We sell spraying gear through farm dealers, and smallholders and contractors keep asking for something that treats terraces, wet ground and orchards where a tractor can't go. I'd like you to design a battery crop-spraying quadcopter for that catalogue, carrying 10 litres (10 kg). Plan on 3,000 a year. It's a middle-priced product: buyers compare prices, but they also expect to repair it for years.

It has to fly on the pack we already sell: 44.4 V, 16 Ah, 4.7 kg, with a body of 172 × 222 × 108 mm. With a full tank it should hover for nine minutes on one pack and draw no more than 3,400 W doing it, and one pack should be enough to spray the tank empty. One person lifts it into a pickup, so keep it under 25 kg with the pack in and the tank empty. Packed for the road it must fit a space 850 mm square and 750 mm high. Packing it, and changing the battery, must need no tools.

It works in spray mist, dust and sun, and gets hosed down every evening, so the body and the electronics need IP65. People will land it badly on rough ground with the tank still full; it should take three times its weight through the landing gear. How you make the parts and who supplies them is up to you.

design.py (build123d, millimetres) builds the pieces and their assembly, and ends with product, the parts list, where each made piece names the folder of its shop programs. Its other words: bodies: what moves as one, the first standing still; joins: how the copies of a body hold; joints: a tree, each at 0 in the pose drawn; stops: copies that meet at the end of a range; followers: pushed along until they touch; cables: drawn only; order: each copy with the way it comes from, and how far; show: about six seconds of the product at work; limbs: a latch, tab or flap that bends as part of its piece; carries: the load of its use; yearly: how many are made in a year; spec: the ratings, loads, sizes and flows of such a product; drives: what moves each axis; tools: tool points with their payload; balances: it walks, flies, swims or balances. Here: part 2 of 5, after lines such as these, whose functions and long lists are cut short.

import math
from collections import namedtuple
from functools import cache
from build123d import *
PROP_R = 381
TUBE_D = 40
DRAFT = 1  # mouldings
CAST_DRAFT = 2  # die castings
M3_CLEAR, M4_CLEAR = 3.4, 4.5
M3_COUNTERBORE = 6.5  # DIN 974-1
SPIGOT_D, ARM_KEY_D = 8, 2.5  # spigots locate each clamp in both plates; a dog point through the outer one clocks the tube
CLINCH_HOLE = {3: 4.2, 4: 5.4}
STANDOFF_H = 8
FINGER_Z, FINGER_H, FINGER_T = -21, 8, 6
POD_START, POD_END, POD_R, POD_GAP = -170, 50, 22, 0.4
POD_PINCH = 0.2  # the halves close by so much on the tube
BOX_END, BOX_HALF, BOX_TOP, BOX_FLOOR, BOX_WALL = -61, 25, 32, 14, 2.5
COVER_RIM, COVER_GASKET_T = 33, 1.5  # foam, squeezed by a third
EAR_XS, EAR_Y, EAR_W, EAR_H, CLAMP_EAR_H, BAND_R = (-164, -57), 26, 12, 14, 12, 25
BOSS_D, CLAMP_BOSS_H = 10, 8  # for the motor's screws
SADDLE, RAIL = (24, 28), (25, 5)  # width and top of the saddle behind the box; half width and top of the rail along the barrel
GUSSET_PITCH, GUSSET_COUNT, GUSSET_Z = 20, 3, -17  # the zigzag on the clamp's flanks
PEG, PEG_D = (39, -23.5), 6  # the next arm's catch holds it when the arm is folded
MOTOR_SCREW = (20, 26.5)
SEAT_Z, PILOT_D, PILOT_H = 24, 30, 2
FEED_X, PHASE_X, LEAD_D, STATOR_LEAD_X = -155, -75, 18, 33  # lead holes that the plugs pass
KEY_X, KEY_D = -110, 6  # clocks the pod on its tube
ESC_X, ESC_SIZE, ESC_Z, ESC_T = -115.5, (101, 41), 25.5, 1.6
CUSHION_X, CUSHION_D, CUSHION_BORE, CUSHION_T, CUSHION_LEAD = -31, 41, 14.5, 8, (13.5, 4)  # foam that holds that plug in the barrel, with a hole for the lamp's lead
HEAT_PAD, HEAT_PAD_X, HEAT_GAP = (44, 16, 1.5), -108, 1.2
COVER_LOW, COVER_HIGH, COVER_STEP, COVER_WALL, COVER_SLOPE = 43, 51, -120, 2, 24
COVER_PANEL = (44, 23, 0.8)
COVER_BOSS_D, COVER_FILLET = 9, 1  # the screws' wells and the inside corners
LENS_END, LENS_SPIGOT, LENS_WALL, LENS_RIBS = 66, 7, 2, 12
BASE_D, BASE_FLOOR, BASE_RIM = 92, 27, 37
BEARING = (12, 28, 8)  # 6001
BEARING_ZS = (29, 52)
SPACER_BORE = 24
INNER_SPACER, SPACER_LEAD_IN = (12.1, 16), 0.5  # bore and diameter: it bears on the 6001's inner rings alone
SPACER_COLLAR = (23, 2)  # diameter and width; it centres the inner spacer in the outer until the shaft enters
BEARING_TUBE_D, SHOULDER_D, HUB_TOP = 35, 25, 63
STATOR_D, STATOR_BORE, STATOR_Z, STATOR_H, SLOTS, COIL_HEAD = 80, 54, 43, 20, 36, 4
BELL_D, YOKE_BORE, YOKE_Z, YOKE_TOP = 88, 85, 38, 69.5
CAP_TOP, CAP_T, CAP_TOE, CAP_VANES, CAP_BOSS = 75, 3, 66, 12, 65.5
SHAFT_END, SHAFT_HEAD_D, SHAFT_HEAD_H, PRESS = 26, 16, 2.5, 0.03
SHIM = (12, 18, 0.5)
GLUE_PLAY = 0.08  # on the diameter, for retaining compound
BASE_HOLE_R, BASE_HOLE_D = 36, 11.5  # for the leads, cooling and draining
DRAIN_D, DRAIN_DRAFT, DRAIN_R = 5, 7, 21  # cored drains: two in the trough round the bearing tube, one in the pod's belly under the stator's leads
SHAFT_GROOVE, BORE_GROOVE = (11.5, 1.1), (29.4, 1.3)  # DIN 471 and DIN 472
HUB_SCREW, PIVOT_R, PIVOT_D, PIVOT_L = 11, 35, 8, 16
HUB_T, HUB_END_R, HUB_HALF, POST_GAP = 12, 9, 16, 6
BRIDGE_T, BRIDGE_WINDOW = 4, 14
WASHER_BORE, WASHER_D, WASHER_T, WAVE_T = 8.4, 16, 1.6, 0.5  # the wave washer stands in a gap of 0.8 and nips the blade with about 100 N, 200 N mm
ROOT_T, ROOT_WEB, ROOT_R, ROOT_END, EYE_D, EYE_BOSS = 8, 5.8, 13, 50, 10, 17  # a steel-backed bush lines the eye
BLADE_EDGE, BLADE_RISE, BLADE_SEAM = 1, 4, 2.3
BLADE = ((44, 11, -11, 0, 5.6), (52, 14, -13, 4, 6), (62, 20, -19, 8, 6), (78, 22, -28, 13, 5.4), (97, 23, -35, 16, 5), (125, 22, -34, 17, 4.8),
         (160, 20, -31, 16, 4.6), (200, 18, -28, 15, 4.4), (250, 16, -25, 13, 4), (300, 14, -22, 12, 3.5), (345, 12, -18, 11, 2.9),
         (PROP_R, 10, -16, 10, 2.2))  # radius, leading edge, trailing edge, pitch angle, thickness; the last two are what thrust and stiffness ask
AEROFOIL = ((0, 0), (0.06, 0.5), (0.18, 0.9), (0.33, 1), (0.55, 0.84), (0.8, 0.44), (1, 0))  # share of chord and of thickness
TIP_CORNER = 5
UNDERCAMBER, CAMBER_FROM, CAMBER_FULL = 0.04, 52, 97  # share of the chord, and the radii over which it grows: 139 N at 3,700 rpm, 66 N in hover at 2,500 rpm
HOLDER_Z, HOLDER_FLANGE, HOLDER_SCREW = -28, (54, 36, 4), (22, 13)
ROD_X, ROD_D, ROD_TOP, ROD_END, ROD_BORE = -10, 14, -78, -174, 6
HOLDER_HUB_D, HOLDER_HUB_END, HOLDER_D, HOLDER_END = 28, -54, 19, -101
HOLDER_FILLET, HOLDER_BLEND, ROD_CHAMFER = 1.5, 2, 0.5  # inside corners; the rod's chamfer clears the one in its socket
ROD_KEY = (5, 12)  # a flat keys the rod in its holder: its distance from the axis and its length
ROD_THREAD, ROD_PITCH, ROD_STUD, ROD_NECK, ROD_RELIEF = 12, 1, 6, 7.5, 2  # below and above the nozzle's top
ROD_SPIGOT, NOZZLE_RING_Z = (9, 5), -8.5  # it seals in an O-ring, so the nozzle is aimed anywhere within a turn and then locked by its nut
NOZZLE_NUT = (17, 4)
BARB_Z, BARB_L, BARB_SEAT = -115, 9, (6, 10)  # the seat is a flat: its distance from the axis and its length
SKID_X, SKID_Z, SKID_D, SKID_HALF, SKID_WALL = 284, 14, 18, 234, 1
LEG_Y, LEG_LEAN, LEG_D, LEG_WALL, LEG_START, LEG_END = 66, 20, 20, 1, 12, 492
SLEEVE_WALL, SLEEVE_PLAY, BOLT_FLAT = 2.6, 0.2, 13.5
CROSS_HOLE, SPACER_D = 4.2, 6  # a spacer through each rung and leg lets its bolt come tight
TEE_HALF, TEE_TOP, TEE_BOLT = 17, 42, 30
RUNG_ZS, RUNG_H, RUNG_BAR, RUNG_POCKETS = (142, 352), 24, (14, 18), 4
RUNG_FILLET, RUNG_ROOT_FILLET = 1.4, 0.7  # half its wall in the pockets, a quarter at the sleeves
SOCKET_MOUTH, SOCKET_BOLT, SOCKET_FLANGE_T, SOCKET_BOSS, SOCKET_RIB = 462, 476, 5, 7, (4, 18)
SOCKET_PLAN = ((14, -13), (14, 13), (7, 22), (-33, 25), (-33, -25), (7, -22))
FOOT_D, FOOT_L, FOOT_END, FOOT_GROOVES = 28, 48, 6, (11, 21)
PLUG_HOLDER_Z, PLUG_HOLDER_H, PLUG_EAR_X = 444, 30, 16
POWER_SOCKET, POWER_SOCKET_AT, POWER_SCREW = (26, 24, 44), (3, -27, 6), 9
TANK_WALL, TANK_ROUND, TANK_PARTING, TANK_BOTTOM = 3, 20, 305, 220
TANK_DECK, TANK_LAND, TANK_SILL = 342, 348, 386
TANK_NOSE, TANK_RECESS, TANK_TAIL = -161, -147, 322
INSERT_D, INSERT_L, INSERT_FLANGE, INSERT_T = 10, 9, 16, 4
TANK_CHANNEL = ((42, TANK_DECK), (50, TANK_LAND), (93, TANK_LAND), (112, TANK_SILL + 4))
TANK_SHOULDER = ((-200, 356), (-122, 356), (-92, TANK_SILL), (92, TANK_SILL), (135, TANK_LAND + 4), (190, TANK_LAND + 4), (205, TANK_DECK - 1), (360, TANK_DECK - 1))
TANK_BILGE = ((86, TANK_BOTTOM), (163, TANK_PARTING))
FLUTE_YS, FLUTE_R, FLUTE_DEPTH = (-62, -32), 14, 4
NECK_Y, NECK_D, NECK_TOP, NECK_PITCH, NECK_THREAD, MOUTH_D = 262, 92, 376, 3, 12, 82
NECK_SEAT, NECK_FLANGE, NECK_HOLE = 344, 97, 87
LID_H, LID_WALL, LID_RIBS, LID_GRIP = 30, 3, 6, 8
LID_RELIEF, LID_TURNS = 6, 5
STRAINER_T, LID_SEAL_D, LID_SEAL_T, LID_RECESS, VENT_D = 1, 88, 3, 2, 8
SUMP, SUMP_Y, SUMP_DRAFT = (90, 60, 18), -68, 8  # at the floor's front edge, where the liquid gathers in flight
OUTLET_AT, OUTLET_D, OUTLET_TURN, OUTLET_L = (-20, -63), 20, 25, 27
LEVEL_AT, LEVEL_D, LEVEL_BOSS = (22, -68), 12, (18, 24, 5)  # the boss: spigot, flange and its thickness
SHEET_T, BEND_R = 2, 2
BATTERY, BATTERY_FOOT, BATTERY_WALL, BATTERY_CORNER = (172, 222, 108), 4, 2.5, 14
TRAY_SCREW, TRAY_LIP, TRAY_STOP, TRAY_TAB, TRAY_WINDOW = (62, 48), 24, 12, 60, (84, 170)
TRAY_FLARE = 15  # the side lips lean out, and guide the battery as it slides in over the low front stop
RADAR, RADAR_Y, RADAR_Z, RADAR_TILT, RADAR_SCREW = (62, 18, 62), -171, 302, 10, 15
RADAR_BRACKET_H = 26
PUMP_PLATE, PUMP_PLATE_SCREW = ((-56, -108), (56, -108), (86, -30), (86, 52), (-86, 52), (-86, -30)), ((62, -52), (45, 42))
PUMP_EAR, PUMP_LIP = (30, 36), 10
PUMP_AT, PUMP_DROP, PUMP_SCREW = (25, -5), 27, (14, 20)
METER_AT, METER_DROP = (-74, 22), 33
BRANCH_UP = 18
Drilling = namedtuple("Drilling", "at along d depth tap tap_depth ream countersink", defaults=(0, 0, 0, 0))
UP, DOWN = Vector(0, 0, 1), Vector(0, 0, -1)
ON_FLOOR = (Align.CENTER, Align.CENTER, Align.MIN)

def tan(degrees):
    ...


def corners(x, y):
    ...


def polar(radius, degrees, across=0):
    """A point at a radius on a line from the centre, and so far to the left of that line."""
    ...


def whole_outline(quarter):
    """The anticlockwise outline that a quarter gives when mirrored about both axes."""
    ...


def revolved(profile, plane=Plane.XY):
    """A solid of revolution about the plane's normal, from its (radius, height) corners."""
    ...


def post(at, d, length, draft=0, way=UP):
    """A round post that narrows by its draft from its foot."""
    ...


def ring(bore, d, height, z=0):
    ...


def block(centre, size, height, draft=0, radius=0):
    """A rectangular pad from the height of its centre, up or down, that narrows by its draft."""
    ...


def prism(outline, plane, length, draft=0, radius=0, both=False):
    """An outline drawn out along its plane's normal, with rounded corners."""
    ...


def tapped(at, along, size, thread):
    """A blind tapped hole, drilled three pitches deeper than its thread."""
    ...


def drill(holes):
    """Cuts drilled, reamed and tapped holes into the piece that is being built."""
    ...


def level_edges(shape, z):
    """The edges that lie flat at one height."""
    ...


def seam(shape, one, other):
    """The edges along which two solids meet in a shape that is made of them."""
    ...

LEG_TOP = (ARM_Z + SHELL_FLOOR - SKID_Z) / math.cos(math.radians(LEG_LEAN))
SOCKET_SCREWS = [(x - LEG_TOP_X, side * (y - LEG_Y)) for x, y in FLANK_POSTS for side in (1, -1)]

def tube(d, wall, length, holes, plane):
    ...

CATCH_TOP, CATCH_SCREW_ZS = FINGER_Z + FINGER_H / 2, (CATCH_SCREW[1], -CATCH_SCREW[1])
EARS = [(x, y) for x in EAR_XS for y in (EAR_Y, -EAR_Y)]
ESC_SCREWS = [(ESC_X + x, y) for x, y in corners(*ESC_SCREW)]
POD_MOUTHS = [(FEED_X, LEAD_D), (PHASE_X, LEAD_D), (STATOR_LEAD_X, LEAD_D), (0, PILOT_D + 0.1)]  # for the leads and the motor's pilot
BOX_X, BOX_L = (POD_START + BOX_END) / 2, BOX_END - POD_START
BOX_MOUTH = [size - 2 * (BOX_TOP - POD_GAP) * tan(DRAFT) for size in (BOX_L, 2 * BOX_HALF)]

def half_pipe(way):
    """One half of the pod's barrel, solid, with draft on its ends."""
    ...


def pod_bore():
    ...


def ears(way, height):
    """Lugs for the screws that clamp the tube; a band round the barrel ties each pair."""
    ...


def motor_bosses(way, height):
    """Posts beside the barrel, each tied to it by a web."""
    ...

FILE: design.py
@cache
def pod_casting():
    with BuildPart() as tub:
        add(block((BOX_X, 0, BOX_TOP), [size - 2 * BOX_WALL for size in BOX_MOUTH], BOX_FLOOR - BOX_TOP, CAST_DRAFT + 0.2, 2.5))
        add(half_pipe(1), mode=Mode.SUBTRACT)
        add([post((x, y, BOX_FLOOR - 1), 8, ESC_Z - BOX_FLOOR + 1, CAST_DRAFT) for x, y in ESC_SCREWS], mode=Mode.SUBTRACT)
        add(block((HEAT_PAD_X, 0, POD_R - 3), (HEAT_PAD[0] + 1, HEAT_PAD[1] + 1), ESC_Z - HEAT_GAP - POD_R + 3, 4, 2), mode=Mode.SUBTRACT)  # the land that cools the transistors
    with BuildPart() as pod:
        add(half_pipe(1))
        add(block((BOX_X, 0, POD_GAP), (BOX_L, 2 * BOX_HALF), BOX_TOP - POD_GAP, DRAFT, 5))
        add([ears(1, EAR_H), *motor_bosses(1, SEAT_Z)])
        add(block((EAR_XS[1] + 1, 0, EAR_H), (EAR_W + 2, SADDLE[0]), SADDLE[1] - EAR_H, CAST_DRAFT, 2))
        add(block(((EAR_XS[1] + POD_END - 4) / 2, 0, POD_GAP), (POD_END - 4 - EAR_XS[1], 2 * RAIL[0]), RAIL[1] - POD_GAP, CAST_DRAFT, 3))
        add(post((0, 0, 12), PILOT_D + 7, SEAT_Z - 12, CAST_DRAFT))
        add(tub.part, mode=Mode.SUBTRACT)
        add(pod_bore(), mode=Mode.SUBTRACT)
        add([post((x, 0, SEAT_Z + 1), d, 20, -3, DOWN) for x, d in POD_MOUTHS], mode=Mode.SUBTRACT)
        add([post((x, y, SEAT_Z / 2), M4_CLEAR - 0.1, SEAT_Z / 2, -CAST_DRAFT, way) for x, y in corners(*MOTOR_SCREW) for way in (UP, DOWN)], mode=Mode.SUBTRACT)
        add([post((x, y, POD_GAP), 3, EAR_H - 5, CAST_DRAFT) for x, y in EARS], mode=Mode.SUBTRACT)  # cored for the tapping drill
    return pod.part


POD_HOLES = [*[tapped((x, y, POD_GAP), UP, 4, 9) for x, y in EARS], *[tapped((x, y, ESC_Z), DOWN, 3, 7) for x, y in ESC_SCREWS]]


def make_pod():
    with BuildPart() as pod:
        add(pod_casting())
        drill(POD_HOLES)
    return pod.part


@cache
def pod_clamp_casting():
    reach, peg_top = POD_R + 0.5, PEG_D - 2 * (CATCH_TOP + POD_GAP) * tan(CAST_DRAFT)
    with BuildPart() as gussets:
        with GridLocations(GUSSET_PITCH, 1, GUSSET_COUNT, 1):
            add(prism([(-GUSSET_PITCH / 2 - 1, 0), (-1, GUSSET_Z), (1, GUSSET_Z), (GUSSET_PITCH / 2 + 1, 0)], Plane.XZ, reach, both=True))
        add(prism([(-reach, -POD_GAP), (4 - reach, GUSSET_Z), (reach - 4, GUSSET_Z), (reach, -POD_GAP)], Plane.YZ, POD_END, both=True), mode=Mode.INTERSECT)
    with BuildPart() as clamp:
        add(half_pipe(-1))
        add([ears(-1, CLAMP_EAR_H), *motor_bosses(-1, CLAMP_BOSS_H), gussets.part])
        add([post((x, y, -12), 9, -HOLDER_Z - 12, CAST_DRAFT, DOWN) for x, y in corners(*HOLDER_SCREW)])
        add([block((0, y, -14), (2 * HOLDER_SCREW[0], 3.5), HOLDER_Z + 14, CAST_DRAFT) for y in (HOLDER_SCREW[1], -HOLDER_SCREW[1])])
        add(post((*PEG, -POD_GAP), peg_top, FINGER_H / 2 - FINGER_Z - POD_GAP - 1, CAST_DRAFT, DOWN))
        add(block((PEG[0], PEG[1] + 5, -POD_GAP), (4, 10), CATCH_TOP + 3, CAST_DRAFT))  # ties the peg to the barrel
        add(pod_bore(), mode=Mode.SUBTRACT)
        add(post((KEY_X, 0, -TUBE_D / 2 - 1), KEY_D, 3.5, 5))
        add([post((x, y, -POD_GAP), BOSS_D - 1, 2 * POD_GAP - POD_PINCH, 5) for x, y in corners(*MOTOR_SCREW)])  # lands, on which the motor's screws come up solid
        add([post((x, y, -CLAMP_BOSS_H), M4_CLEAR, CLAMP_BOSS_H + 1, -3.5) for x, y in corners(*MOTOR_SCREW)], mode=Mode.SUBTRACT)
        add([post((x, y, -CLAMP_EAR_H), M4_CLEAR, CLAMP_EAR_H, -3) for x, y in EARS], mode=Mode.SUBTRACT)
        add(post((STATOR_LEAD_X, 0, -POD_R), DRAIN_D, 3, DRAIN_DRAFT), mode=Mode.SUBTRACT)
    return clamp.part


POD_CLAMP_HOLES = [tapped((x, y, HOLDER_Z), UP, 3, 7) for x, y in corners(*HOLDER_SCREW)]


def make_pod_clamp():
    with BuildPart() as clamp:
        add(pod_clamp_casting())
        drill(POD_CLAMP_HOLES)
    return clamp.part


COVER_SEAT, BOX_CORNER = ESC_Z + ESC_T + 3, 4.4


def cover_form(wall):
    """A hipped lid, raised at its inboard end over the capacitors."""
    length, width = (size - 2 * wall for size in BOX_MOUTH)
    start, end, top = BOX_X - length / 2, BOX_X + length / 2, COVER_RIM + 4
    with BuildPart() as form:
        add(block((BOX_X, 0, COVER_RIM), (length, width), COVER_HIGH - COVER_RIM, DRAFT, BOX_CORNER - wall))
        add(prism([(-width / 2 - 1, COVER_RIM), (width / 2 + 1, COVER_RIM), (width / 2 + 1, top - 2), (width / 2 - 15 * tan(COVER_SLOPE), top + 15),
                   (15 * tan(COVER_SLOPE) - width / 2, top + 15), (-width / 2 - 1, top - 2)], Plane.YZ, 200, both=True), mode=Mode.INTERSECT)
        add(prism([(start - 1, COVER_RIM), (end + 1, COVER_RIM), (end + 1, top - 1 - wall / 2), (end - 5, COVER_LOW - wall), (COVER_STEP + 4 - wall, COVER_LOW - wall),
                   (COVER_STEP - wall, COVER_HIGH - wall), (start + 7, COVER_HIGH - wall), (start - 1, top + 2 - wall / 2)], Plane.XZ, 40, both=True),
            mode=Mode.INTERSECT)
    return form.part


def make_cover_gasket():
    with BuildPart() as gasket:
        with BuildSketch():
            RectangleRounded(*BOX_MOUTH, BOX_CORNER)
            offset(amount=-BOX_WALL, mode=Mode.SUBTRACT)
        extrude(amount=COVER_GASKET_T)
    return gasket.part


def make_controller_cover():
    with BuildPart() as cover:
        add(cover_form(0))
        fillet(min(level_edges(cover.part, COVER_LOW), key=lambda edge: edge.center().X), COVER_FILLET)  # the foot of the step
        with BuildPart(mode=Mode.SUBTRACT) as room:
            add(cover_form(COVER_WALL))
            fillet(room.edges().filter_by_position(Axis.Z, COVER_LOW - COVER_WALL - 0.1, COVER_HIGH), COVER_FILLET)
            add([post((x, y, ESC_Z + ESC_T), COVER_BOSS_D, 30, -DRAFT) for x, y in ESC_SCREWS], mode=Mode.SUBTRACT)
        add([post((x, y, ESC_Z + ESC_T), COVER_BOSS_D, COVER_RIM + 1 - ESC_Z - ESC_T, -DRAFT) for x, y in ESC_SCREWS])
        with BuildPart(mode=Mode.SUBTRACT) as panel:
            add(block((COVER_STEP + 6 + COVER_PANEL[0] / 2, 0, COVER_LOW), COVER_PANEL[:2], -COVER_PANEL[2], 10, 2))
            fillet(panel.edges().group_by(Axis.Z)[0], COVER_PANEL[2])
        add([post((x, y, COVER_SEAT), M3_COUNTERBORE, 30, -0.6) for x, y in ESC_SCREWS], mode=Mode.SUBTRACT)
        add([post((x, y, COVER_SEAT), M3_CLEAR, 5, 0, DOWN) for x, y in ESC_SCREWS], mode=Mode.SUBTRACT)
    return cover.part


def make_plug_cushion():
    """Larger than the barrel's bore and tight on the plug; z runs along the arm and x downward."""
    with BuildPart() as cushion:
        with BuildSketch():
            Circle(CUSHION_D / 2)
            Circle(CUSHION_BORE / 2, mode=Mode.SUBTRACT)
            with Locations((CUSHION_LEAD[0], 0)):
                Circle(CUSHION_LEAD[1] / 2, mode=Mode.SUBTRACT)
        extrude(amount=CUSHION_T)
    return cushion.part


LENS_L = LENS_END - POD_END


def make_lamp_lens():
    r = TUBE_D / 2
    with BuildPart() as lens:
        with BuildSketch(Plane.XZ):
            Polygon((r - LENS_WALL, -LENS_SPIGOT), (r - 0.1, -LENS_SPIGOT), (r, 0), (r + 1, 0), (r + 0.9, 1.5), (r - 1, 1.5), (r - 1.5, LENS_L - 3), (r - 4.5, LENS_L),
                    (0, LENS_L), (0, LENS_L - LENS_WALL), (r - 5.3, LENS_L - LENS_WALL), (r - 3.4, LENS_L - 4), (r - 3, -2), (r - LENS_WALL - 0.1, -2), align=None)
        revolve(axis=Axis.Z)
        with PolarLocations(r - 1, LENS_RIBS):
            add(post((0, 0, 1), 3.4, LENS_L - 5, 3))
    return lens.part


# ---- Motor
BASE_WINDOWS = (-23, 0, 23, 90, 157, 180, 203, 270)
SPACER_L = BEARING_ZS[1] - BEARING_ZS[0] - BEARING[2]
BEARING_TOP = BEARING_ZS[1] + BEARING[2]
STATOR_SEAT, TOE_D = STATOR_BORE - GLUE_PLAY, YOKE_BORE - GLUE_PLAY


@cache
def motor_base_casting():
    r, tube_r, seat_r, bore_r = BASE_D / 2, BEARING_TUBE_D / 2, STATOR_BORE / 2, BEARING[1] / 2
    with BuildPart() as base:
        with BuildSketch(Plane.XZ):
            Polygon((bore_r - 2.6, BEARING_ZS[0] + 0.5), (bore_r - 2.1, SEAT_Z - PILOT_H), (PILOT_D / 2 - 0.1, SEAT_Z - PILOT_H), (PILOT_D / 2, SEAT_Z), (r, SEAT_Z),
                    (r - 0.4, BASE_RIM), (r - 2.4, BASE_RIM), (r - 3, BASE_FLOOR),
                    (seat_r + 2.2, BASE_FLOOR), (seat_r + 1.6, STATOR_Z + 0.4), (seat_r + 0.8, STATOR_Z + 0.4), (seat_r + 0.3, HUB_TOP), (seat_r - 2, HUB_TOP),
                    (seat_r - 3.1, BASE_FLOOR), (tube_r + 0.6, BASE_FLOOR), (tube_r - 0.5, HUB_TOP), (bore_r - 0.4, HUB_TOP), (bore_r - 1.4, BEARING_ZS[0] + 0.5),
                    align=None)
        revolve(axis=Axis.Z)
        add([post((x, y, BASE_FLOOR - 1), 9.6, BASE_RIM - BASE_FLOOR, CAST_DRAFT) for x, y in corners(*MOTOR_SCREW)])
        add([post((0.9 * x, 0.9 * y, BASE_FLOOR - 1), 8, BASE_RIM - BASE_FLOOR, CAST_DRAFT) for x, y in corners(*MOTOR_SCREW)])
        add([post((*polar(BASE_HOLE_R, angle), SEAT_Z), BASE_HOLE_D, 5, -3) for angle in BASE_WINDOWS], mode=Mode.SUBTRACT)
        add([post((0, y, BASE_FLOOR), DRAIN_D, BASE_FLOOR - SEAT_Z, DRAIN_DRAFT, DOWN) for y in (DRAIN_R, -DRAIN_R)], mode=Mode.SUBTRACT)
    return base.part


MOTOR_BASE_HOLES = [Drilling((x, y, SEAT_Z), UP, 3.3, 16, 4, 13.5) for x, y in corners(*MOTOR_SCREW)]


def make_motor_base():
    bore_r, seat_r, (groove_d, groove_w) = BEARING[1] / 2, STATOR_SEAT / 2, BORE_GROOVE
    with BuildPart() as base:
        add(motor_base_casting())
        with BuildSketch(Plane.XZ):  # turned in one chucking: bearing bore, circlip groove, top and stator seat
            Polygon((0, 0), (SHOULDER_D / 2, 0), (SHOULDER_D / 2, BEARING_ZS[0]), (bore_r, BEARING_ZS[0]), (bore_r, BEARING_TOP), (groove_d / 2, BEARING_TOP),
                    (groove_d / 2, BEARING_TOP + groove_w), (bore_r, BEARING_TOP + groove_w), (bore_r, HUB_TOP - 0.5),
                    (bore_r + 0.5, HUB_TOP), (seat_r - 0.5, HUB_TOP), (seat_r, HUB_TOP - 0.5), (seat_r, STATOR_Z), (seat_r + 4, STATOR_Z), (seat_r + 4, HUB_TOP + 2),
                    (0, HUB_TOP + 2), align=None)
        revolve(axis=Axis.Z, mode=Mode.SUBTRACT)
        drill(MOTOR_BASE_HOLES)
    return base.part


def make_bearing_spacer():
    with BuildPart() as spacer:
        with BuildSketch():
            Circle(BEARING[1] / 2 - 0.1)
            Circle(SPACER_BORE / 2, mode=Mode.SUBTRACT)
        extrude(amount=SPACER_L)
    return spacer.part


def make_inner_spacer():
    """Backs the upper inner ring while the shaft is pressed in against an anvil under the lower one, so that no force goes through the balls."""
    (bore, d), (collar_d, collar_w) = INNER_SPACER, SPACER_COLLAR
    with BuildPart() as spacer:
        Cylinder(d / 2, SPACER_L, align=ON_FLOOR)
        with Locations((0, 0, SPACER_L / 2)):
            Cylinder(collar_d / 2, collar_w)
        Hole(bore / 2)
        chamfer(spacer.edges().filter_by(GeomType.CIRCLE).group_by(SortBy.RADIUS)[0], SPACER_LEAD_IN)
    return spacer.part


SHAFT_GROOVE_TOP = BEARING_ZS[0] - SHIM[2] + 0.1


def make_motor_shaft():
    r, (groove_d, groove_w) = BEARING[0] / 2, SHAFT_GROOVE
    with BuildPart() as shaft:
        with BuildSketch(Plane.XZ):
            Polygon((0, SHAFT_END), (r - 0.4, SHAFT_END), (r, SHAFT_END + 0.4), (r, SHAFT_GROOVE_TOP - groove_w), (groove_d / 2, SHAFT_GROOVE_TOP - groove_w),
                    (groove_d / 2, SHAFT_GROOVE_TOP), (r, SHAFT_GROOVE_TOP),
                    (r, CAP_TOP), (SHAFT_HEAD_D / 2 - 0.02, CAP_TOP), (SHAFT_HEAD_D / 2 - 0.02, CAP_TOP + SHAFT_HEAD_H - 0.5),
                    (SHAFT_HEAD_D / 2 - 0.5, CAP_TOP + SHAFT_HEAD_H), (0, CAP_TOP + SHAFT_HEAD_H), align=None)
        revolve(axis=Axis.Z)
    return shaft.part


@cache
def motor_cap_casting():
    r, under = BELL_D / 2, CAP_TOP - CAP_T
    with BuildPart() as feet:  # the gaps between them blow the cooling air out
        add(revolved([(r - 5.5, under + 1), (r - 4.7, CAP_TOE), (YOKE_BORE / 2 + 0.3, CAP_TOE), (YOKE_BORE / 2 + 0.5, YOKE_TOP - 0.3), (r - 0.2, YOKE_TOP - 0.3),
                      (r - 0.1, under), (r - 0.3, under + 1)]))
        with BuildPart(mode=Mode.INTERSECT):
            with PolarLocations(r - 3, CAP_VANES):
                add(block((0, 0, under + 1), (10, 6.5), CAP_TOE - under - 1, 4))
    with BuildPart() as cap:
        add(revolved([(BEARING[0] / 2 - 1.2, CAP_TOP), (r - 1, CAP_TOP), (r - 0.1, CAP_TOP - 1), (r, under), (9.8, under), (9.3, CAP_BOSS), (8.4, CAP_BOSS - 1),
                      (8.2, BEARING_TOP - 0.3), (BEARING[0] / 2 - 0.4, BEARING_TOP - 0.3)]))
        add(feet.part)
        add([post((x, y, under + 1), 9, under + 1 - CAP_BOSS, 3, DOWN) for x, y in corners(HUB_SCREW, HUB_SCREW)])
        with PolarLocations((r + 4) / 2, 4, 45):
            add(block((0, 0, under + 1), (r - 10, 2.8), -4, 4))  # ribs
    return cap.part


CAP_BORE = BEARING[0] - PRESS
MOTOR_CAP_HOLES = [Drilling((x, y, CAP_TOP), DOWN, 3.3, CAP_TOP - CAP_BOSS + 4, 4, CAP_TOP - CAP_BOSS + 2) for x, y in corners(HUB_SCREW, HUB_SCREW)]


def make_motor_cap():
    with BuildPart() as cap:
        add(motor_cap_casting())
        add(ring(TOE_D, BELL_D + 2, YOKE_TOP - CAP_TOE + 1, CAP_TOE - 1), mode=Mode.SUBTRACT)
        add(post((0, 0, BEARING_TOP), 20, 1, 0, DOWN), mode=Mode.SUBTRACT)
        add(post((0, 0, BEARING_TOP), CAP_BORE, 20), mode=Mode.SUBTRACT)
        drill(MOTOR_CAP_HOLES)
    return cap.part


def make_rotor_yoke():
    with BuildPart() as yoke:
        with BuildSketch():
            Circle(BELL_D / 2)
            Circle(YOKE_BORE / 2, mode=Mode.SUBTRACT)
        extrude(amount=YOKE_TOP - YOKE_Z)
        chamfer(yoke.edges().filter_by(GeomType.CIRCLE), 0.3)
    return yoke.part


# ---- Propeller
HUB_OUTLINE = whole_outline(((HUB_HALF, HUB_HALF), (HUB_HALF + 7, HUB_END_R), (PIVOT_R + HUB_END_R, HUB_END_R)))
POST_H = PIVOT_L - BRIDGE_T
BLADE_Z = CAP_TOP + HUB_T + WASHER_T + ROOT_T / 2


def hub_plan():
    with BuildSketch() as plan:
        Polygon(*HUB_OUTLINE, align=None)
        fillet([corner for corner in plan.vertices() if abs(corner.X) > PIVOT_R], HUB_END_R - 1)
        fillet([corner for corner in plan.vertices() if abs(corner.X) < PIVOT_R], 6)
    return plan.sketch


def make_hub():
    with BuildPart() as hub:
        extrude(hub_plan(), HUB_T + POST_H)
        with Locations((0, 0, HUB_T)):
            Box(2 * POST_GAP, 3 * HUB_HALF, POST_H, align=ON_FLOOR, mode=Mode.SUBTRACT)
        with Locations(*[(side * (HUB_HALF + PIVOT_R / 2), 0, HUB_T) for side in (1, -1)]):
            Box(PIVOT_R, 3 * HUB_HALF, POST_H, align=ON_FLOOR, mode=Mode.SUBTRACT)
        with Locations(*[(x, y, HUB_T + POST_H) for x, y in corners(HUB_SCREW, HUB_SCREW)]):
            Hole(M4_CLEAR / 2)
        with Locations((PIVOT_R, 0, HUB_T), (-PIVOT_R, 0, HUB_T)):
            Hole(3)  # M6
        Cylinder(SHAFT_HEAD_D / 2, SHAFT_HEAD_H + 1, align=ON_FLOOR, mode=Mode.SUBTRACT)  # centres on the shaft's head
    return hub.part


def make_hub_bridge():
    with BuildPart() as bridge:
        extrude(hub_plan(), BRIDGE_T)
        Hole(BRIDGE_WINDOW / 2)
        with Locations(*corners(HUB_SCREW, HUB_SCREW)):
            Hole(M4_CLEAR / 2)
        with Locations((PIVOT_R, 0), (-PIVOT_R, 0)):
            Hole(PIVOT_D / 2 + 0.05)
    return bridge.part


def blade_station(radius):
    return Plane((radius - PIVOT_R, 0, 0), (0, 1, 0), (1, 0, 0))


def chord_height(radius, y, angle):
    """The middle of the blunt edges lies on this line; the blade rises a little from its root."""
    return y * tan(angle) - BLADE_SEAM + BLADE_RISE * (1 - math.exp((BLADE[0][0] - radius) / 40))


def camber_line(radius, lead, trail, angle, lift=0, thickness=BLADE_EDGE):
    """A line from the leading to the trailing edge: so far above the hollow middle line, and arched to a thickness."""
    hollow = UNDERCAMBER * (lead - trail) * min(1, max(0, (radius - CAMBER_FROM) / (CAMBER_FULL - CAMBER_FROM)))
    spots = []
    for share, rise in AEROFOIL:
        y = lead + share * (trail - lead)
        spots.append(Vector(y, chord_height(radius, y, angle) + 4 * hollow * share * (1 - share) + lift + rise * (thickness - BLADE_EDGE)))
    return Edge.make_spline(spots, parameters=[share for share, _ in AEROFOIL])


@cache
def make_blade_ccw():
    with BuildPart() as blade:
        for radius, lead, trail, angle, thickness in BLADE:
            back, face = camber_line(radius, lead, trail, angle, BLADE_EDGE / 2, thickness), camber_line(radius, lead, trail, angle, -BLADE_EDGE / 2)
            with BuildSketch(blade_station(radius)):
                with BuildLine():
                    add([back, face])
                    Line(back @ 0, face @ 0)
                    Line(back @ 1, face @ 1)
                make_face()
        loft()
        tip, lead, trail = PROP_R - PIVOT_R, *BLADE[-1][1:3]
        for edge, way in ((lead, 1), (trail, -1)):
            add(prism([(tip - TIP_CORNER - 3, edge + 2 * way), (tip - 1.5, edge - 1.2 * way), (tip + 1, edge - TIP_CORNER * way), (tip + 1, edge + 2 * way)][::way],
                      Plane.XY, 10, both=True), mode=Mode.SUBTRACT)
        with BuildSketch(Plane.XY.offset(-BLADE_SEAM)) as root:
            with Locations(((ROOT_END - PIVOT_R - ROOT_R) / 2, 0)):
                SlotOverall(ROOT_END - PIVOT_R + ROOT_R, 2 * ROOT_R)
        extrude(root.sketch, ROOT_WEB / 2 + BLADE_SEAM, taper=DRAFT)
        extrude(root.sketch, BLADE_SEAM - ROOT_WEB / 2)
        Cylinder(EYE_BOSS / 2, ROOT_T)
        Hole(EYE_D / 2)
    return blade.part


def make_blade_cw():
    with BuildPart() as blade:
        add(make_blade_ccw())
        mirror(about=Plane.XZ, mode=Mode.REPLACE)
    return blade.part


# ---- Drop rod
HOLDER_FLOOR = ROD_TOP + 3

def make_rod_holder():
    *flange, thickness = HOLDER_FLANGE
    hub_r, r, axis = HOLDER_HUB_D / 2, HOLDER_D / 2, Plane((ROD_X, 0, 0))
    plate, step = block((0, 0, HOLDER_Z), flange, -thickness, DRAFT, 5), block((5, 0, HOLDER_Z - 1), (40, 18), -12, 2, 4)
    stem = revolved([(0, HOLDER_Z - 1), (hub_r, HOLDER_Z - 1), (hub_r - 0.5, HOLDER_HUB_END + 4), (r + 0.7, HOLDER_HUB_END), (r, HOLDER_END), (0, HOLDER_END)], axis)
    with BuildPart() as body:
        add([step, stem])
        fillet(seam(body.part, step, stem) + level_edges(body.part, HOLDER_HUB_END), HOLDER_BLEND)
    with BuildPart() as holder:
        add([plate, body.part])
        fillet(seam(holder.part, plate, body.part), HOLDER_FILLET)
        add([post((x, y, HOLDER_Z - thickness), M3_COUNTERBORE, HOLDER_FILLET, -DRAFT, DOWN) for x, y in corners(*HOLDER_SCREW)], mode=Mode.SUBTRACT)  # flat seats for the heads
        with BuildPart(mode=Mode.SUBTRACT) as pocket:
            add(block((5, 0, HOLDER_Z), (34, 12), -10, 2, 2.5))
            fillet(pocket.edges().group_by(Axis.Z)[0], HOLDER_FILLET)
        with BuildPart(mode=Mode.SUBTRACT) as well:
            add(revolved([(0, HOLDER_Z), (hub_r - 3, HOLDER_Z), (hub_r - 3.5, HOLDER_HUB_END + 5.5), (r - 2.3, HOLDER_HUB_END + 1.5), (r - 2.7, HOLDER_FLOOR),
                          (0, HOLDER_FLOOR)], axis))
            fillet(well.edges().filter_by(GeomType.CIRCLE).sort_by(Axis.Z)[:-1], HOLDER_FILLET)
        with BuildPart(mode=Mode.SUBTRACT) as socket:
            add(post((ROD_X, 0, ROD_TOP), ROD_D + 0.1, ROD_TOP - HOLDER_END, -0.6, DOWN))
            fillet(level_edges(socket.part, ROD_TOP), ROD_CHAMFER)
            add(block((ROD_X - ROD_KEY[0] - 2.05, 0, ROD_TOP), (4, 2 * ROD_D), 1 - ROD_KEY[1], 0.6), mode=Mode.SUBTRACT)
        add(post((ROD_X, 0, ROD_TOP), M4_CLEAR, HOLDER_FLOOR - ROD_TOP), mode=Mode.SUBTRACT)
        add([post((x, y, HOLDER_Z), M3_CLEAR, thickness, -DRAFT, DOWN) for x, y in corners(*HOLDER_SCREW)], mode=Mode.SUBTRACT)
    return holder.part


ROD_L = ROD_TOP - ROD_END
ROD_BARB = BARB_Z - ROD_END
ROD_TIP = -ROD_STUD - ROD_SPIGOT[1]
ROD_HOLES = [Drilling((0, 0, ROD_TIP), UP, ROD_BORE, ROD_BARB - ROD_TIP), tapped((0, 0, ROD_L), DOWN, 4, 11),
             Drilling((-BARB_SEAT[0], 0, ROD_BARB), (1, 0, 0), 4.2, 7.6, 5, 6.6)]


def make_drop_rod():
    r, stud, spigot, relief = ROD_D / 2, ROD_THREAD / 2, ROD_SPIGOT[0] / 2, ROD_NECK - ROD_RELIEF
    with BuildPart() as rod:
        with BuildSketch(Plane.XZ):
            Polygon((0, ROD_TIP), (spigot - 0.5, ROD_TIP), (spigot, ROD_TIP + 0.5), (spigot, -ROD_STUD), (stud - 0.7, -ROD_STUD), (stud, 0.7 - ROD_STUD), (stud, relief),
                    (stud - 0.8, relief), (stud - 0.8, ROD_NECK), (r, ROD_NECK), (r, ROD_L - ROD_CHAMFER), (r - ROD_CHAMFER, ROD_L), (0, ROD_L), align=None)
        revolve(axis=Axis.Z)
        for (flat, length), z in ((ROD_KEY, ROD_L - ROD_KEY[1] / 2), (BARB_SEAT, ROD_BARB)):
            with Locations((-flat, 0, z)):
                Box(r, ROD_D, length, align=(Align.MAX, Align.CENTER, Align.CENTER), mode=Mode.SUBTRACT)
        drill(ROD_HOLES)
    return rod.part


# ---- Landing gear
LEG_SLEEVE = LEG_D + 2 * SLEEVE_WALL + 2 * SLEEVE_PLAY
OUTWARD = Vector(1, 0, 0)


def cross_hole(y, z, d, flat=BOLT_FLAT):
    return Drilling((flat, y, z), -OUTWARD, d, 2 * flat + 1)


LEG_HOLES = [cross_hole(0, z - LEG_START, d, LEG_D / 2)
             for z, d in [(z, CROSS_HOLE) for z in (TEE_BOLT, PLUG_HOLDER_Z, SOCKET_BOLT)] + [(z, SPACER_D + 0.2) for z in RUNG_ZS]]
SKID_HOLES = [cross_hole(SKID_HALF + y, 0, CROSS_HOLE, SKID_D / 2) for y in (LEG_Y, -LEG_Y)]


def make_leg():
    return tube(LEG_D, LEG_WALL, LEG_END - LEG_START, LEG_HOLES, Plane.XY)


def make_skid():
    return tube(SKID_D, SKID_WALL, 2 * SKID_HALF, SKID_HOLES, Plane.ZX)


def tee_cores():
    """The skid's bore from each side, and the leg's from above with its shoulder."""
    skid = [post((0, 0, 0), SKID_D + SLEEVE_PLAY, TEE_HALF + 1, -0.6, (0, side, 0)) for side in (1, -1)]
    return [*skid, post((0, 0, LEG_START), LEG_D + SLEEVE_PLAY, TEE_TOP - LEG_START + 1, -0.6) + post((0, 0, LEG_START), SKID_D - 0.6, LEG_START, DRAFT, DOWN) - skid]


def make_skid_tee():
    with BuildPart() as tee:
        add(post((0, -TEE_HALF, 0), SKID_D + 2 * SLEEVE_WALL + 0.4, 2 * TEE_HALF, way=(0, 1, 0)))
        add(revolved([(0, 0), (SKID_D / 2 + 1, 0), (LEG_SLEEVE / 2, LEG_START - 3), (LEG_SLEEVE / 2 + 0.2, TEE_TOP), (0, TEE_TOP)]))
        add([post((0, 0, z), 10, BOLT_FLAT, 2, side * OUTWARD) for z in (0, TEE_BOLT) for side in (1, -1)])
        add(tee_cores(), mode=Mode.SUBTRACT)
        add([post((0, 0, z), 4, BOLT_FLAT, -DRAFT, side * OUTWARD) for z in (0, TEE_BOLT) for side in (1, -1)], mode=Mode.SUBTRACT)
    return tee.part


def leg_sleeve(y, height):
    """A sleeve with two flats for its cross bolt, with draft both ways from its middle."""
    return [post((0, y, 0), LEG_SLEEVE, height / 2, DRAFT, way) for way in (UP, DOWN)] + [block((0, y, 0), (2 * BOLT_FLAT, 10), way * height / 2, 0.6) for way in (1, -1)]


def leg_bore(y, height):
    return [post((0, y, 0), LEG_D + SLEEVE_PLAY, height, -0.8, way) for way in (UP, DOWN)]


@cache
def rung_moulding():
    width, height = RUNG_BAR
    pitch = (2 * LEG_Y - LEG_SLEEVE) / RUNG_POCKETS
    with BuildPart() as pockets:
        add(block((0, 0, height / 2), (width - 5.4, pitch - 2.6), 1.3 - height / 2, DRAFT, 1.8))
        fillet(pockets.edges().group_by(Axis.Z)[0], RUNG_FILLET)
        mirror(about=Plane.XY)
    with BuildPart() as rung:
        add([block((0, 0, 0), (width, 2 * LEG_Y), way * height / 2, DRAFT) for way in (1, -1)])
        add(leg_sleeve(LEG_Y, RUNG_H) + leg_sleeve(-LEG_Y, RUNG_H))
        fillet([edge for edge in rung.edges(Select.NEW) if abs(edge.center().X) < width / 2 + 1], RUNG_ROOT_FILLET)  # where the bar meets the sleeves
        add(leg_bore(LEG_Y, RUNG_H) + leg_bore(-LEG_Y, RUNG_H), mode=Mode.SUBTRACT)
        with GridLocations(1, pitch, 1, RUNG_POCKETS):
            add(pockets.part, mode=Mode.SUBTRACT)
    return rung.part


RUNG_HOLES = [cross_hole(y, 0, SPACER_D + 0.2) for y in (LEG_Y, -LEG_Y)]


def make_rung():
    with BuildPart() as rung:
        add(rung_moulding())
        drill(RUNG_HOLES)
    return rung.part


SOCKET_TOP = Plane((0, 0, LEG_TOP), Vector(1, 0, 0).rotate(Axis.Y, LEG_LEAN), UP.rotate(Axis.Y, LEG_LEAN))  # lies against the shell's floor
SOCKET_SPOTS = [SOCKET_TOP.from_local_coords(spot) for spot in SOCKET_SCREWS]


@cache
def leg_socket_casting():
    top, under_bosses = LEG_TOP + 16, post(SOCKET_TOP.offset(-SOCKET_BOSS).origin, 150, 30, way=-SOCKET_TOP.z_dir)
    inner, outer, (rib_t, rib_h) = SOCKET_SPOTS[:2], SOCKET_SPOTS[2:], SOCKET_RIB
    reach = math.hypot(inner[0].X, inner[0].Y)
    with BuildPart() as rib:
        add(block((reach / 2, 0, top), (reach, rib_t + 2 * (top - LEG_TOP) * tan(CAST_DRAFT)), LEG_TOP - rib_h - top, CAST_DRAFT))
        add(prism([(0, top), (0, LEG_TOP - rib_h), (LEG_D / 2 + 3, LEG_TOP - rib_h), (reach, LEG_TOP + 4), (reach, top)], Plane.XZ, rib_t, both=True), mode=Mode.INTERSECT)
    with BuildPart() as socket:
        with BuildSketch(Plane((0, 0, top), (1, 0, 0), DOWN)) as plan:
            Polygon(*SOCKET_PLAN, align=None)
            fillet(plan.vertices(), 6)
        extrude(amount=40, taper=CAST_DRAFT)
        split(bisect_by=SOCKET_TOP.offset(-SOCKET_FLANGE_T), keep=Keep.TOP)
        add(post((0, 0, top), LEG_D + 8, top - SOCKET_MOUTH, 1.2, DOWN))
        add(block((0, 0, top), (2 * BOLT_FLAT + 2 * (top - SOCKET_BOLT) * tan(1.2), 10), SOCKET_MOUTH - top, 1.2))
        add([post(spot + UP * 8 - SOCKET_TOP.z_dir * SOCKET_BOSS / 2, 11, 20, CAST_DRAFT, DOWN) - under_bosses for spot in inner])
        add([post(spot + UP * 8 - SOCKET_TOP.z_dir * SOCKET_BOSS, 9.6, 16, CAST_DRAFT, DOWN) for spot in outer])
        with Locations(*[Rot(0, 0, math.degrees(math.atan2(spot.Y, spot.X))) for spot in inner]):
            add(rib.part)
        split(bisect_by=SOCKET_TOP, keep=Keep.BOTTOM)
        add(post((0, 0, SOCKET_MOUTH), LEG_D - 0.6, LEG_END - SOCKET_MOUTH, 1.8), mode=Mode.SUBTRACT)
        add(post((0, 0, LEG_END), LEG_D - 4, 20, -3), mode=Mode.SUBTRACT)
    return socket.part


LEG_SOCKET_HOLES = [Drilling((0, 0, SOCKET_MOUTH), UP, LEG_D + 0.1, LEG_END - SOCKET_MOUTH + 0.5, countersink=LEG_D + 1.5), cross_hole(0, SOCKET_BOLT, CROSS_HOLE),
                    *[tapped(spot, -SOCKET_TOP.z_dir, 4, SOCKET_BOSS + 2.5) for spot in SOCKET_SPOTS]]


def make_leg_socket():
    with BuildPart() as socket:
        add(leg_socket_casting())
        drill(LEG_SOCKET_HOLES)
    return socket.part


def foot_core():
    """Smaller than the skid, so that the rubber grips it."""
    r = SKID_D / 2
    return revolved([(0, FOOT_END), (r - 0.2, FOOT_END), (r - 0.2, FOOT_L - 1), (r + 0.4, FOOT_L), (0, FOOT_L)])


def make_skid_foot():
    r = FOOT_D / 2
    grooves = [spot for z in FOOT_GROOVES for spot in ((r, z - 1), (r - 0.8, z - 0.5), (r - 0.8, z + 0.5), (r, z + 1))]
    with BuildPart() as foot:
        with BuildSketch(Plane.XZ):
            Polygon((0, 0), (r - 4, 0), (r - 1.2, 1.2), (r, 4), *grooves, (r, 25), (SKID_D / 2 + 2.2, FOOT_L - 6), (SKID_D / 2 + 2, FOOT_L), (0, FOOT_L), align=None)
        revolve(axis=Axis.Z)
        add(foot_core(), mode=Mode.SUBTRACT)
    return foot.part


@cache
def plug_holder_moulding():
    front = POWER_SOCKET_AT[1] - POWER_SOCKET[1] / 2
    with BuildPart() as holder:
        add(leg_sleeve(0, PLUG_HOLDER_H))
        add(prism([(6, -8), (PLUG_EAR_X, -14), (PLUG_EAR_X, front), (PLUG_EAR_X + 3.5, front), (PLUG_EAR_X + 3.5, -12), (9, -5)], Plane.XY, PLUG_HOLDER_H / 2, 0.6,
                  both=True))
        add(leg_bore(0, PLUG_HOLDER_H), mode=Mode.SUBTRACT)
    return holder.part


PLUG_HOLDER_HOLES = [cross_hole(0, 0, CROSS_HOLE), *[Drilling((PLUG_EAR_X + 3.5, POWER_SOCKET_AT[1], z), -OUTWARD, M3_CLEAR, 5) for z in (POWER_SCREW, -POWER_SCREW)]]


def make_plug_holder():
    with BuildPart() as holder:
        add(plug_holder_moulding())
        drill(PLUG_HOLDER_HOLES)
    return holder.part


# ---- Tank
LADDERS = [Rot(0, 0, turn) * Pos(SKID_X, 0, SKID_Z) * Rot(0, -LEG_LEAN, 0) for turn in (0, 180)]
TANK_SIDE = Plane(LADDERS[0] * Pos(-BOLT_FLAT - INSERT_T, 0, RUNG_ZS[1]) * Rot(0, 90, 0))
BILGE_RUN = (Vector(TANK_BILGE[1][0], 0, TANK_BILGE[1][1]) - Vector(TANK_BILGE[0][0], 0, TANK_BILGE[0][1]))
BILGE = Plane((TANK_BILGE[0][0], 0, TANK_BILGE[0][1]), BILGE_RUN, (BILGE_RUN.Z, 0, -BILGE_RUN.X))
TANK_FACETS = [  # the right half's outer faces: a point and the way each looks
    (TANK_SIDE.origin, TANK_SIDE.z_dir), (BILGE.origin, BILGE.z_dir),
    ((0, TANK_NOSE, TANK_PARTING), (0, -1, 0.04)), ((0, TANK_NOSE, TANK_PARTING), (0, -1, -0.04)), ((0, TANK_NOSE + 2, 262), (0, -1, -1)),
    ((92, TANK_NOSE, TANK_PARTING), (0.4, -1, 0.1)), ((92, TANK_NOSE, TANK_PARTING), (0.4, -1, -0.15)),
    ((163, 120, TANK_PARTING), (1, 0.64, 0.12)), ((163, 120, TANK_PARTING), (1, 0.64, -0.3)),
    ((0, TANK_TAIL, TANK_PARTING), (0, 1, 0.1)), ((0, TANK_TAIL, TANK_PARTING), (0, 1, -0.1)), ((0, 105, TANK_BOTTOM), (0, 0.33, -1))]


@cache
def tank_core():
    """The faceted hull, smaller all round by the radius of its edges."""
    with BuildPart() as core:
        with Locations((0, 80, TANK_BOTTOM + TANK_ROUND)):
            Box(400, 600, TANK_SILL + 20 - TANK_BOTTOM, align=ON_FLOOR)
        for spot, way in TANK_FACETS:
            spot, way = Vector(spot), Vector(way)
            for side in (1, -1) if way.X else (1,):
                split(bisect_by=Plane((side * spot.X, spot.Y, spot.Z), z_dir=(side * way.X, way.Y, way.Z)).offset(-TANK_ROUND), keep=Keep.BOTTOM)
    return core.part


def hollow_in_tank(outline, plane, wall):
    """A step or channel with round corners, grown by the wall for the tank's inside."""
    with BuildPart() as hollow:
        with BuildSketch(plane) as section:
            Polygon(*outline, align=None)
            fillet(section.vertices(), 6)
            if wall:
                offset(amount=wall)
        extrude(amount=450, both=True)
    return hollow.part


def sump_form(wall):
    """A well under the floor, blended into it."""
    *plan, depth = SUMP
    floor = TANK_BOTTOM + wall
    with BuildPart() as sump:
        add(block((0, SUMP_Y, floor), [size - 2 * wall + 2 * wall * tan(SUMP_DRAFT) for size in plan], -depth, SUMP_DRAFT, 14 - wall))
        fillet(sump.edges().group_by(Axis.Z)[0], 6 - wall)
        rim = sump.edges().group_by(Axis.Z)[-1]
        add(block((0, SUMP_Y, floor), [size + 8 for size in plan], 1, radius=18))
        fillet([edge for edge in sump.edges() if any((edge @ 0.5 - other @ 0.5).length < 0.01 for other in rim)], 3 + wall)
    return sump.part


@cache
def tank_form(wall):
    r, flute = NECK_FLANGE / 2 - wall * tan(30), FLUTE_R + wall
    channel = [(-x, z) for x, z in TANK_CHANNEL[::-1]] + list(TANK_CHANNEL) + [(TANK_CHANNEL[-1][0] + 20, 430), (-TANK_CHANNEL[-1][0] - 20, 430)]
    with BuildPart() as form:
        add(tank_core())
        offset(amount=TANK_ROUND - wall, kind=Kind.ARC)
        add(hollow_in_tank(channel, Plane.XZ, wall), mode=Mode.SUBTRACT)
        add(hollow_in_tank([*TANK_SHOULDER, (360, 450), (-200, 450)], Plane.YZ, wall), mode=Mode.SUBTRACT)
        add(hollow_in_tank([(-70, TANK_RECESS - 30), (70, TANK_RECESS - 30), (40, TANK_RECESS), (-40, TANK_RECESS)], Plane.XY, wall), mode=Mode.SUBTRACT)  # shelters the radar
        for y in FLUTE_YS:
            start = BILGE.from_local_coords((-30, 0, FLUTE_R - FLUTE_DEPTH)) + Vector(0, y, 0)
            add([post((side * start.X, y, start.Z), 2 * flute, 180, way=(side * BILGE_RUN.X, 0, BILGE_RUN.Z)) for side in (1, -1)], mode=Mode.SUBTRACT)
        add(post((0, NECK_Y, NECK_SEAT - wall), 2 * r, 11, -30, DOWN))
        add(sump_form(wall))
    return form.part


SIDE_INSERTS = [Plane(ladder * Pos(-BOLT_FLAT - INSERT_T, y, RUNG_ZS[1]) * Rot(0, 90, 0)) for ladder in LADDERS for y in (LEG_Y, -LEG_Y)]
TOP_INSERTS = [Plane((x, y, TANK_LAND)) for x, y in corners(*TRAY_SCREW)]
NOSE_INSERTS = [Plane((x, TANK_RECESS, RADAR_Z), z_dir=(0, -1, 0)) for x in (RADAR_SCREW, -RADAR_SCREW)]
BOTTOM_INSERTS = [Plane((side * x, y, TANK_BOTTOM), z_dir=DOWN) for x, y in PUMP_PLATE_SCREW for side in (1, -1)]
TANK_INSERTS = SIDE_INSERTS + TOP_INSERTS + NOSE_INSERTS + BOTTOM_INSERTS
SUMP_FLOOR = TANK_BOTTOM - SUMP[2]
TANK_HOLES = [*[Drilling(seat.origin, -seat.z_dir, INSERT_D, 6) for seat in TANK_INSERTS], Drilling((*OUTLET_AT, SUMP_FLOOR), UP, OUTLET_D, 6),
              Drilling((*LEVEL_AT, SUMP_FLOOR), UP, LEVEL_BOSS[0], 6)]


def make_tank():
    with BuildPart() as tank:
        add(tank_form(0))
        add(tank_form(TANK_WALL), mode=Mode.SUBTRACT)
        add(post((0, NECK_Y, NECK_SEAT - 5), NECK_HOLE, 10), mode=Mode.SUBTRACT)
        drill(TANK_HOLES)
    return tank.part


LID_Z = NECK_TOP + 0.8 * LID_SEAL_T  # its ceiling squeezes the seal onto the neck's rim
LID_MINOR, LID_MOUTH = NECK_D - 1.08 * NECK_PITCH, -LID_RELIEF - NECK_THREAD


@cache
def tank_lid_moulding():
    r, bore, rim = NECK_D / 2, LID_MINOR / 2, LID_WALL - LID_H
    with BuildPart() as lid:
        with BuildSketch(Plane.XZ):
            Polygon((VENT_D / 2, 0), (LID_SEAL_D / 2 - 0.4, 0), (bore - 0.15, LID_MOUTH + 1.5), (r + 0.4, LID_MOUTH - 0.5), (r + 0.6, rim), (r + 4, rim), (r + 3.9, -21),
                    (r + 2.9, -20.5), (r + 2.75, -10), (r + 2.4, -9.5), (r + 2.2, LID_WALL - 2), (r, LID_WALL), (VENT_D / 2, LID_WALL), align=None)
        revolve(axis=Axis.Z)
        with PolarLocations(r - 14, LID_RIBS):
            add(prism([(-14, LID_WALL - 1), (13, LID_WALL - 1), (11, LID_WALL + LID_GRIP), (3, LID_WALL + LID_GRIP)], Plane.XZ, 4,
                      both=True) & block((0, 0, LID_WALL - 1), (40, 3.2), 2 * LID_GRIP, 2))
    return lid.part


def make_tank_lid():
    with BuildPart() as lid:
        add(tank_lid_moulding())
        add(post((0, 0, -LID_RECESS), NECK_D, -LID_MOUTH, way=DOWN), mode=Mode.SUBTRACT)
        add(post((0, 0, -LID_RECESS), NECK_D + 0.4, LID_RELIEF - LID_RECESS, way=DOWN), mode=Mode.SUBTRACT)  # the thread's relief
    return lid.part


# ---- Brackets of bent sheet
Flange = namedtuple("Flange", "start end angle height")  # the bend begins on this edge of the base, with the base on its left


def bent_flange(flange):
    """A bend and the leg beyond it; a positive angle folds up."""
    start, end = Vector(flange.start), Vector(flange.end)
    along, up = (end - start).normalized(), math.copysign(1, flange.angle)
    centre, turn = Vector(0, SHEET_T / 2 + up * (BEND_R + SHEET_T / 2)), flange.angle
    with BuildPart() as leg:
        with BuildSketch(Plane(end, along.cross(UP), -along)):
            with BuildLine():
                tips = []
                for z in (0, SHEET_T):
                    arc = [centre + (Vector(0, z) - centre).rotate(Axis.Z, share * turn) for share in (0, 0.5, 1)]
                    ThreePointArc(*arc)
                    tips.append(arc[-1] + Vector(flange.height, 0).rotate(Axis.Z, turn))
                    Line(arc[-1], tips[-1])
                Line(*tips)
                Line((0, 0), (0, SHEET_T))
            make_face()
        extrude(amount=(end - start).length)
    return leg.part


def flange_face(flange):
    """The face of a leg that continues the base's underside: x up the leg from the bend's end, origin in the middle of its width."""
    start, end = Vector(flange.start), Vector(flange.end)
    along = (end - start).normalized()
    pivot = Axis((start + end) / 2 + UP * (SHEET_T / 2 + math.copysign(BEND_R + SHEET_T / 2, flange.angle)), -along)
    return Plane(pivot.position + ((start + end) / 2 - pivot.position).rotate(Axis((0, 0, 0), -along), flange.angle),
                 along.cross(UP).rotate(Axis((0, 0, 0), -along), flange.angle), DOWN.rotate(Axis((0, 0, 0), -along), flange.angle))


Bracket = namedtuple("Bracket", "base flanges holes flange_holes window", defaults=((), None))
TRAY_X, TRAY_Y, LIP_H = BATTERY[0] / 2 + 0.5 - BEND_R, BATTERY[1] / 2 + 1 - BEND_R, TRAY_LIP - BEND_R - SHEET_T
TRAY = Bracket(corners(TRAY_X, TRAY_Y), [Flange((s * TRAY_X, -s * TRAY_Y), (s * TRAY_X, s * TRAY_Y), 90 - TRAY_FLARE, LIP_H) for s in (1, -1)]
               + [Flange((s * TRAY_TAB / 2, s * TRAY_Y), (-s * TRAY_TAB / 2, s * TRAY_Y), 90, top - BEND_R - SHEET_T) for s, top in ((1, TRAY_LIP), (-1, TRAY_STOP))],
               [(spot, M4_CLEAR) for spot in corners(*TRAY_SCREW)], window=((0, 0), TRAY_WINDOW))
RADAR_X, RADAR_BACK = RADAR[0] / 2 - BEND_R, TANK_RECESS - INSERT_T
RADAR_REACH = RADAR_BACK - RADAR_Y - BEND_R - SHEET_T
RADAR_BRACKET = Bracket(corners(RADAR_X, RADAR_BRACKET_H / 2),
                        [Flange((s * RADAR_X, -s * RADAR_BRACKET_H / 2), (s * RADAR_X, s * RADAR_BRACKET_H / 2), 90, RADAR_REACH + 7) for s in (1, -1)],
                        [((x, 0), M4_CLEAR) for x in (RADAR_SCREW, -RADAR_SCREW)], [(k, RADAR_REACH, M4_CLEAR) for k in (0, 1)])
PUMP_SCREWS = [(PUMP_AT[0] + x, PUMP_AT[1] + y) for x, y in corners(*PUMP_SCREW)]
METER_SCREWS = [(METER_AT[0], METER_AT[1] + y) for y in (-9, 5)]
EAR_ANGLE = round(math.degrees(math.atan2(BILGE_RUN.Z, BILGE_RUN.X)))
PUMP_EARS = [Flange((s * PUMP_PLATE[2][0], -s * PUMP_EAR[0] / 2), (s * PUMP_PLATE[2][0], s * PUMP_EAR[0] / 2), EAR_ANGLE, PUMP_EAR[1]) for s in (1, -1)]
PUMP_PLATE_SCREWS = [(seat.origin.X, seat.origin.Y) for seat in BOTTOM_INSERTS]
PUMP_BRACKET = Bracket(PUMP_PLATE, [Flange(PUMP_PLATE[0], PUMP_PLATE[1], -90, PUMP_LIP - BEND_R), *PUMP_EARS],
                       [(spot, M4_CLEAR) for spot in PUMP_PLATE_SCREWS + PUMP_SCREWS] + [(spot, M3_CLEAR) for spot in METER_SCREWS],
                       [(k, BRANCH_UP, M3_CLEAR) for k in (1, 2)], ((0, SUMP_Y), (SUMP[0] + 6, SUMP[1] + 6)))


def bracket_base(bracket):
    with BuildSketch() as base:
        Polygon(*bracket.base, align=None)
        if bracket.window:
            with Locations(bracket.window[0]):
                RectangleRounded(*bracket.window[1], 12, mode=Mode.SUBTRACT)
        for spot, d in bracket.holes:
            with Locations(spot):
                Circle(d / 2, mode=Mode.SUBTRACT)
    return base.sketch


def bent_sheet(bracket):
    with BuildPart() as sheet:
        extrude(bracket_base(bracket), SHEET_T)
        add([bent_flange(flange) for flange in bracket.flanges])
        for k, up, d in bracket.flange_holes:
            with Locations(flange_face(bracket.flanges[k]).location * Pos(up, 0, 0)):
                Cylinder(d / 2, 3 * SHEET_T, mode=Mode.SUBTRACT)
    return sheet.part


def make_battery_tray():
    return bent_sheet(TRAY)


def make_radar_bracket():
    return bent_sheet(RADAR_BRACKET)


def make_pump_bracket():
    return bent_sheet(PUMP_BRACKET)


# ---- Standard parts
def hexagon(across_flats, z, height):
    with BuildPart() as nut:
        with BuildSketch(Plane.XY.offset(z)):
            RegularPolygon(across_flats / 2, 6, major_radius=False)
        extrude(amount=height)
    return nut.part


def make_cap_screw(d, length):
    """ISO 4762"""
    head, key = {3: (5.5, 2.5), 4: (7, 3)}[d]
    with BuildPart() as screw:
        add(revolved([(0, -length), (0.39 * d, -length), (d / 2, 0.12 * d - length), (d / 2, 0), (head / 2, 0), (head / 2, 0.9 * d), (head / 2 - 0.1 * d, d), (0, d)]))
        add(hexagon(key, 0.45 * d, d), mode=Mode.SUBTRACT)
    return screw.part


def make_button_screw(d, length):
    """ISO 7380"""
    head, high, key = 1.9 * d, 0.55 * d, {3: 2, 4: 2.5}[d]
    with BuildPart() as screw:
        add(revolved([(0, -length), (0.39 * d, -length), (d / 2, 0.12 * d - length), (d / 2, 0), (head / 2, 0), (head / 2, 0.15 * high), (0.45 * head, 0.4 * high),
                      (0.36 * head, 0.75 * high), (0.21 * head, high), (0, high)]))
        add(hexagon(key, 0.3 * high, d), mode=Mode.SUBTRACT)
    return screw.part


def make_shoulder_screw(d, length, thread, stud, head, high):
    """ISO 7379; the shoulder's end lies on z = 0."""
    with BuildPart() as screw:
        add(revolved([(0, -stud), (thread / 2 - 0.5, -stud), (thread / 2, 0.5 - stud), (thread / 2, -2), (0.38 * thread, -2), (0.38 * thread, 0), (d / 2 - 0.02, 0),
                      (d / 2 - 0.02, length), (head / 2, length), (head / 2, length + high - 0.5), (head / 2 - 0.5, length + high), (0, length + high)]))
        add(hexagon(d / 2, length + 0.4 * high, high), mode=Mode.SUBTRACT)
    return screw.part


def make_dog_screw():
    """ISO 4028 M4 x 8; the dog's shoulder lies on z = 0."""
    with BuildPart() as screw:
        add(revolved([(0, -2), (ARM_KEY_D / 2 - 0.3, -2), (ARM_KEY_D / 2 - 0.02, -1.7), (ARM_KEY_D / 2 - 0.02, 0), (1.55, 0), (2, 0.45), (2, 6), (0, 6)]))
        add(hexagon(2, 3.5, 3), mode=Mode.SUBTRACT)
    return screw.part


def make_tapping_screw(d, length):
    """Pan head, for plastics."""
    with BuildPart() as screw:
        add(revolved([(0, -length), (0.1 * d, -length), (d / 2, 0.8 * d - length), (d / 2, 0), (0.95 * d, 0), (0.95 * d, 0.48 * d), (0.62 * d, 0.83 * d), (0, 0.83 * d)]))
        with PolarLocations(0, 2, angular_range=180):
            add(block((0, 0, 0.83 * d), (0.9 * d, 0.2 * d), -0.45 * d), mode=Mode.SUBTRACT)
    return screw.part


def make_o_ring(bore, cord):
    with BuildPart() as seal:
        Torus((bore + cord) / 2, cord / 2)
    return seal.part


def make_nozzle_nut():
    with BuildPart() as nut:
        add(hexagon(NOZZLE_NUT[0], 0, NOZZLE_NUT[1]))
        Hole(ROD_THREAD / 2)
    return nut.part


def make_lock_nut(d):
    """ISO 10511"""
    flats, high, collar = {4: (7, 3.2, 5), 5: (8, 4.7, 6.2)}[d]
    with BuildPart() as nut:
        add(hexagon(flats, 0, high))
        add(post((0, 0, high), 0.94 * flats, collar - high, 16))
        Hole(d / 2)
    return nut.part


def make_clinch_nut(d):
    body, high = {3: (6.3, 1.5), 4: (7.9, 2)}[d]
    return revolved([(d / 2, -0.9), (CLINCH_HOLE[d] / 2, -0.9), (CLINCH_HOLE[d] / 2, 0), (body / 2, 0), (body / 2, high), (d / 2, high)])


def make_standoff():
    return ring(3, CLINCH_HOLE[3], STANDOFF_H)


def make_blind_rivet(grip, sunk=False):
    """4 mm, drawn set; the work's face lies on z = 0."""
    head = [(2, -1.75), (3.75, 0), (0.9, 0)] if sunk else [(2, 0), (4.2, 0), (4.2, 0.6), (2.7, 1.4), (0.9, 1.7)]
    return revolved([(0, -grip - 4), (2.1, -grip - 4), (2.9, -grip - 1.8), (2.6, -grip - 0.4), (2, -grip), *head, (0.9, -0.3), (0, -0.3)])
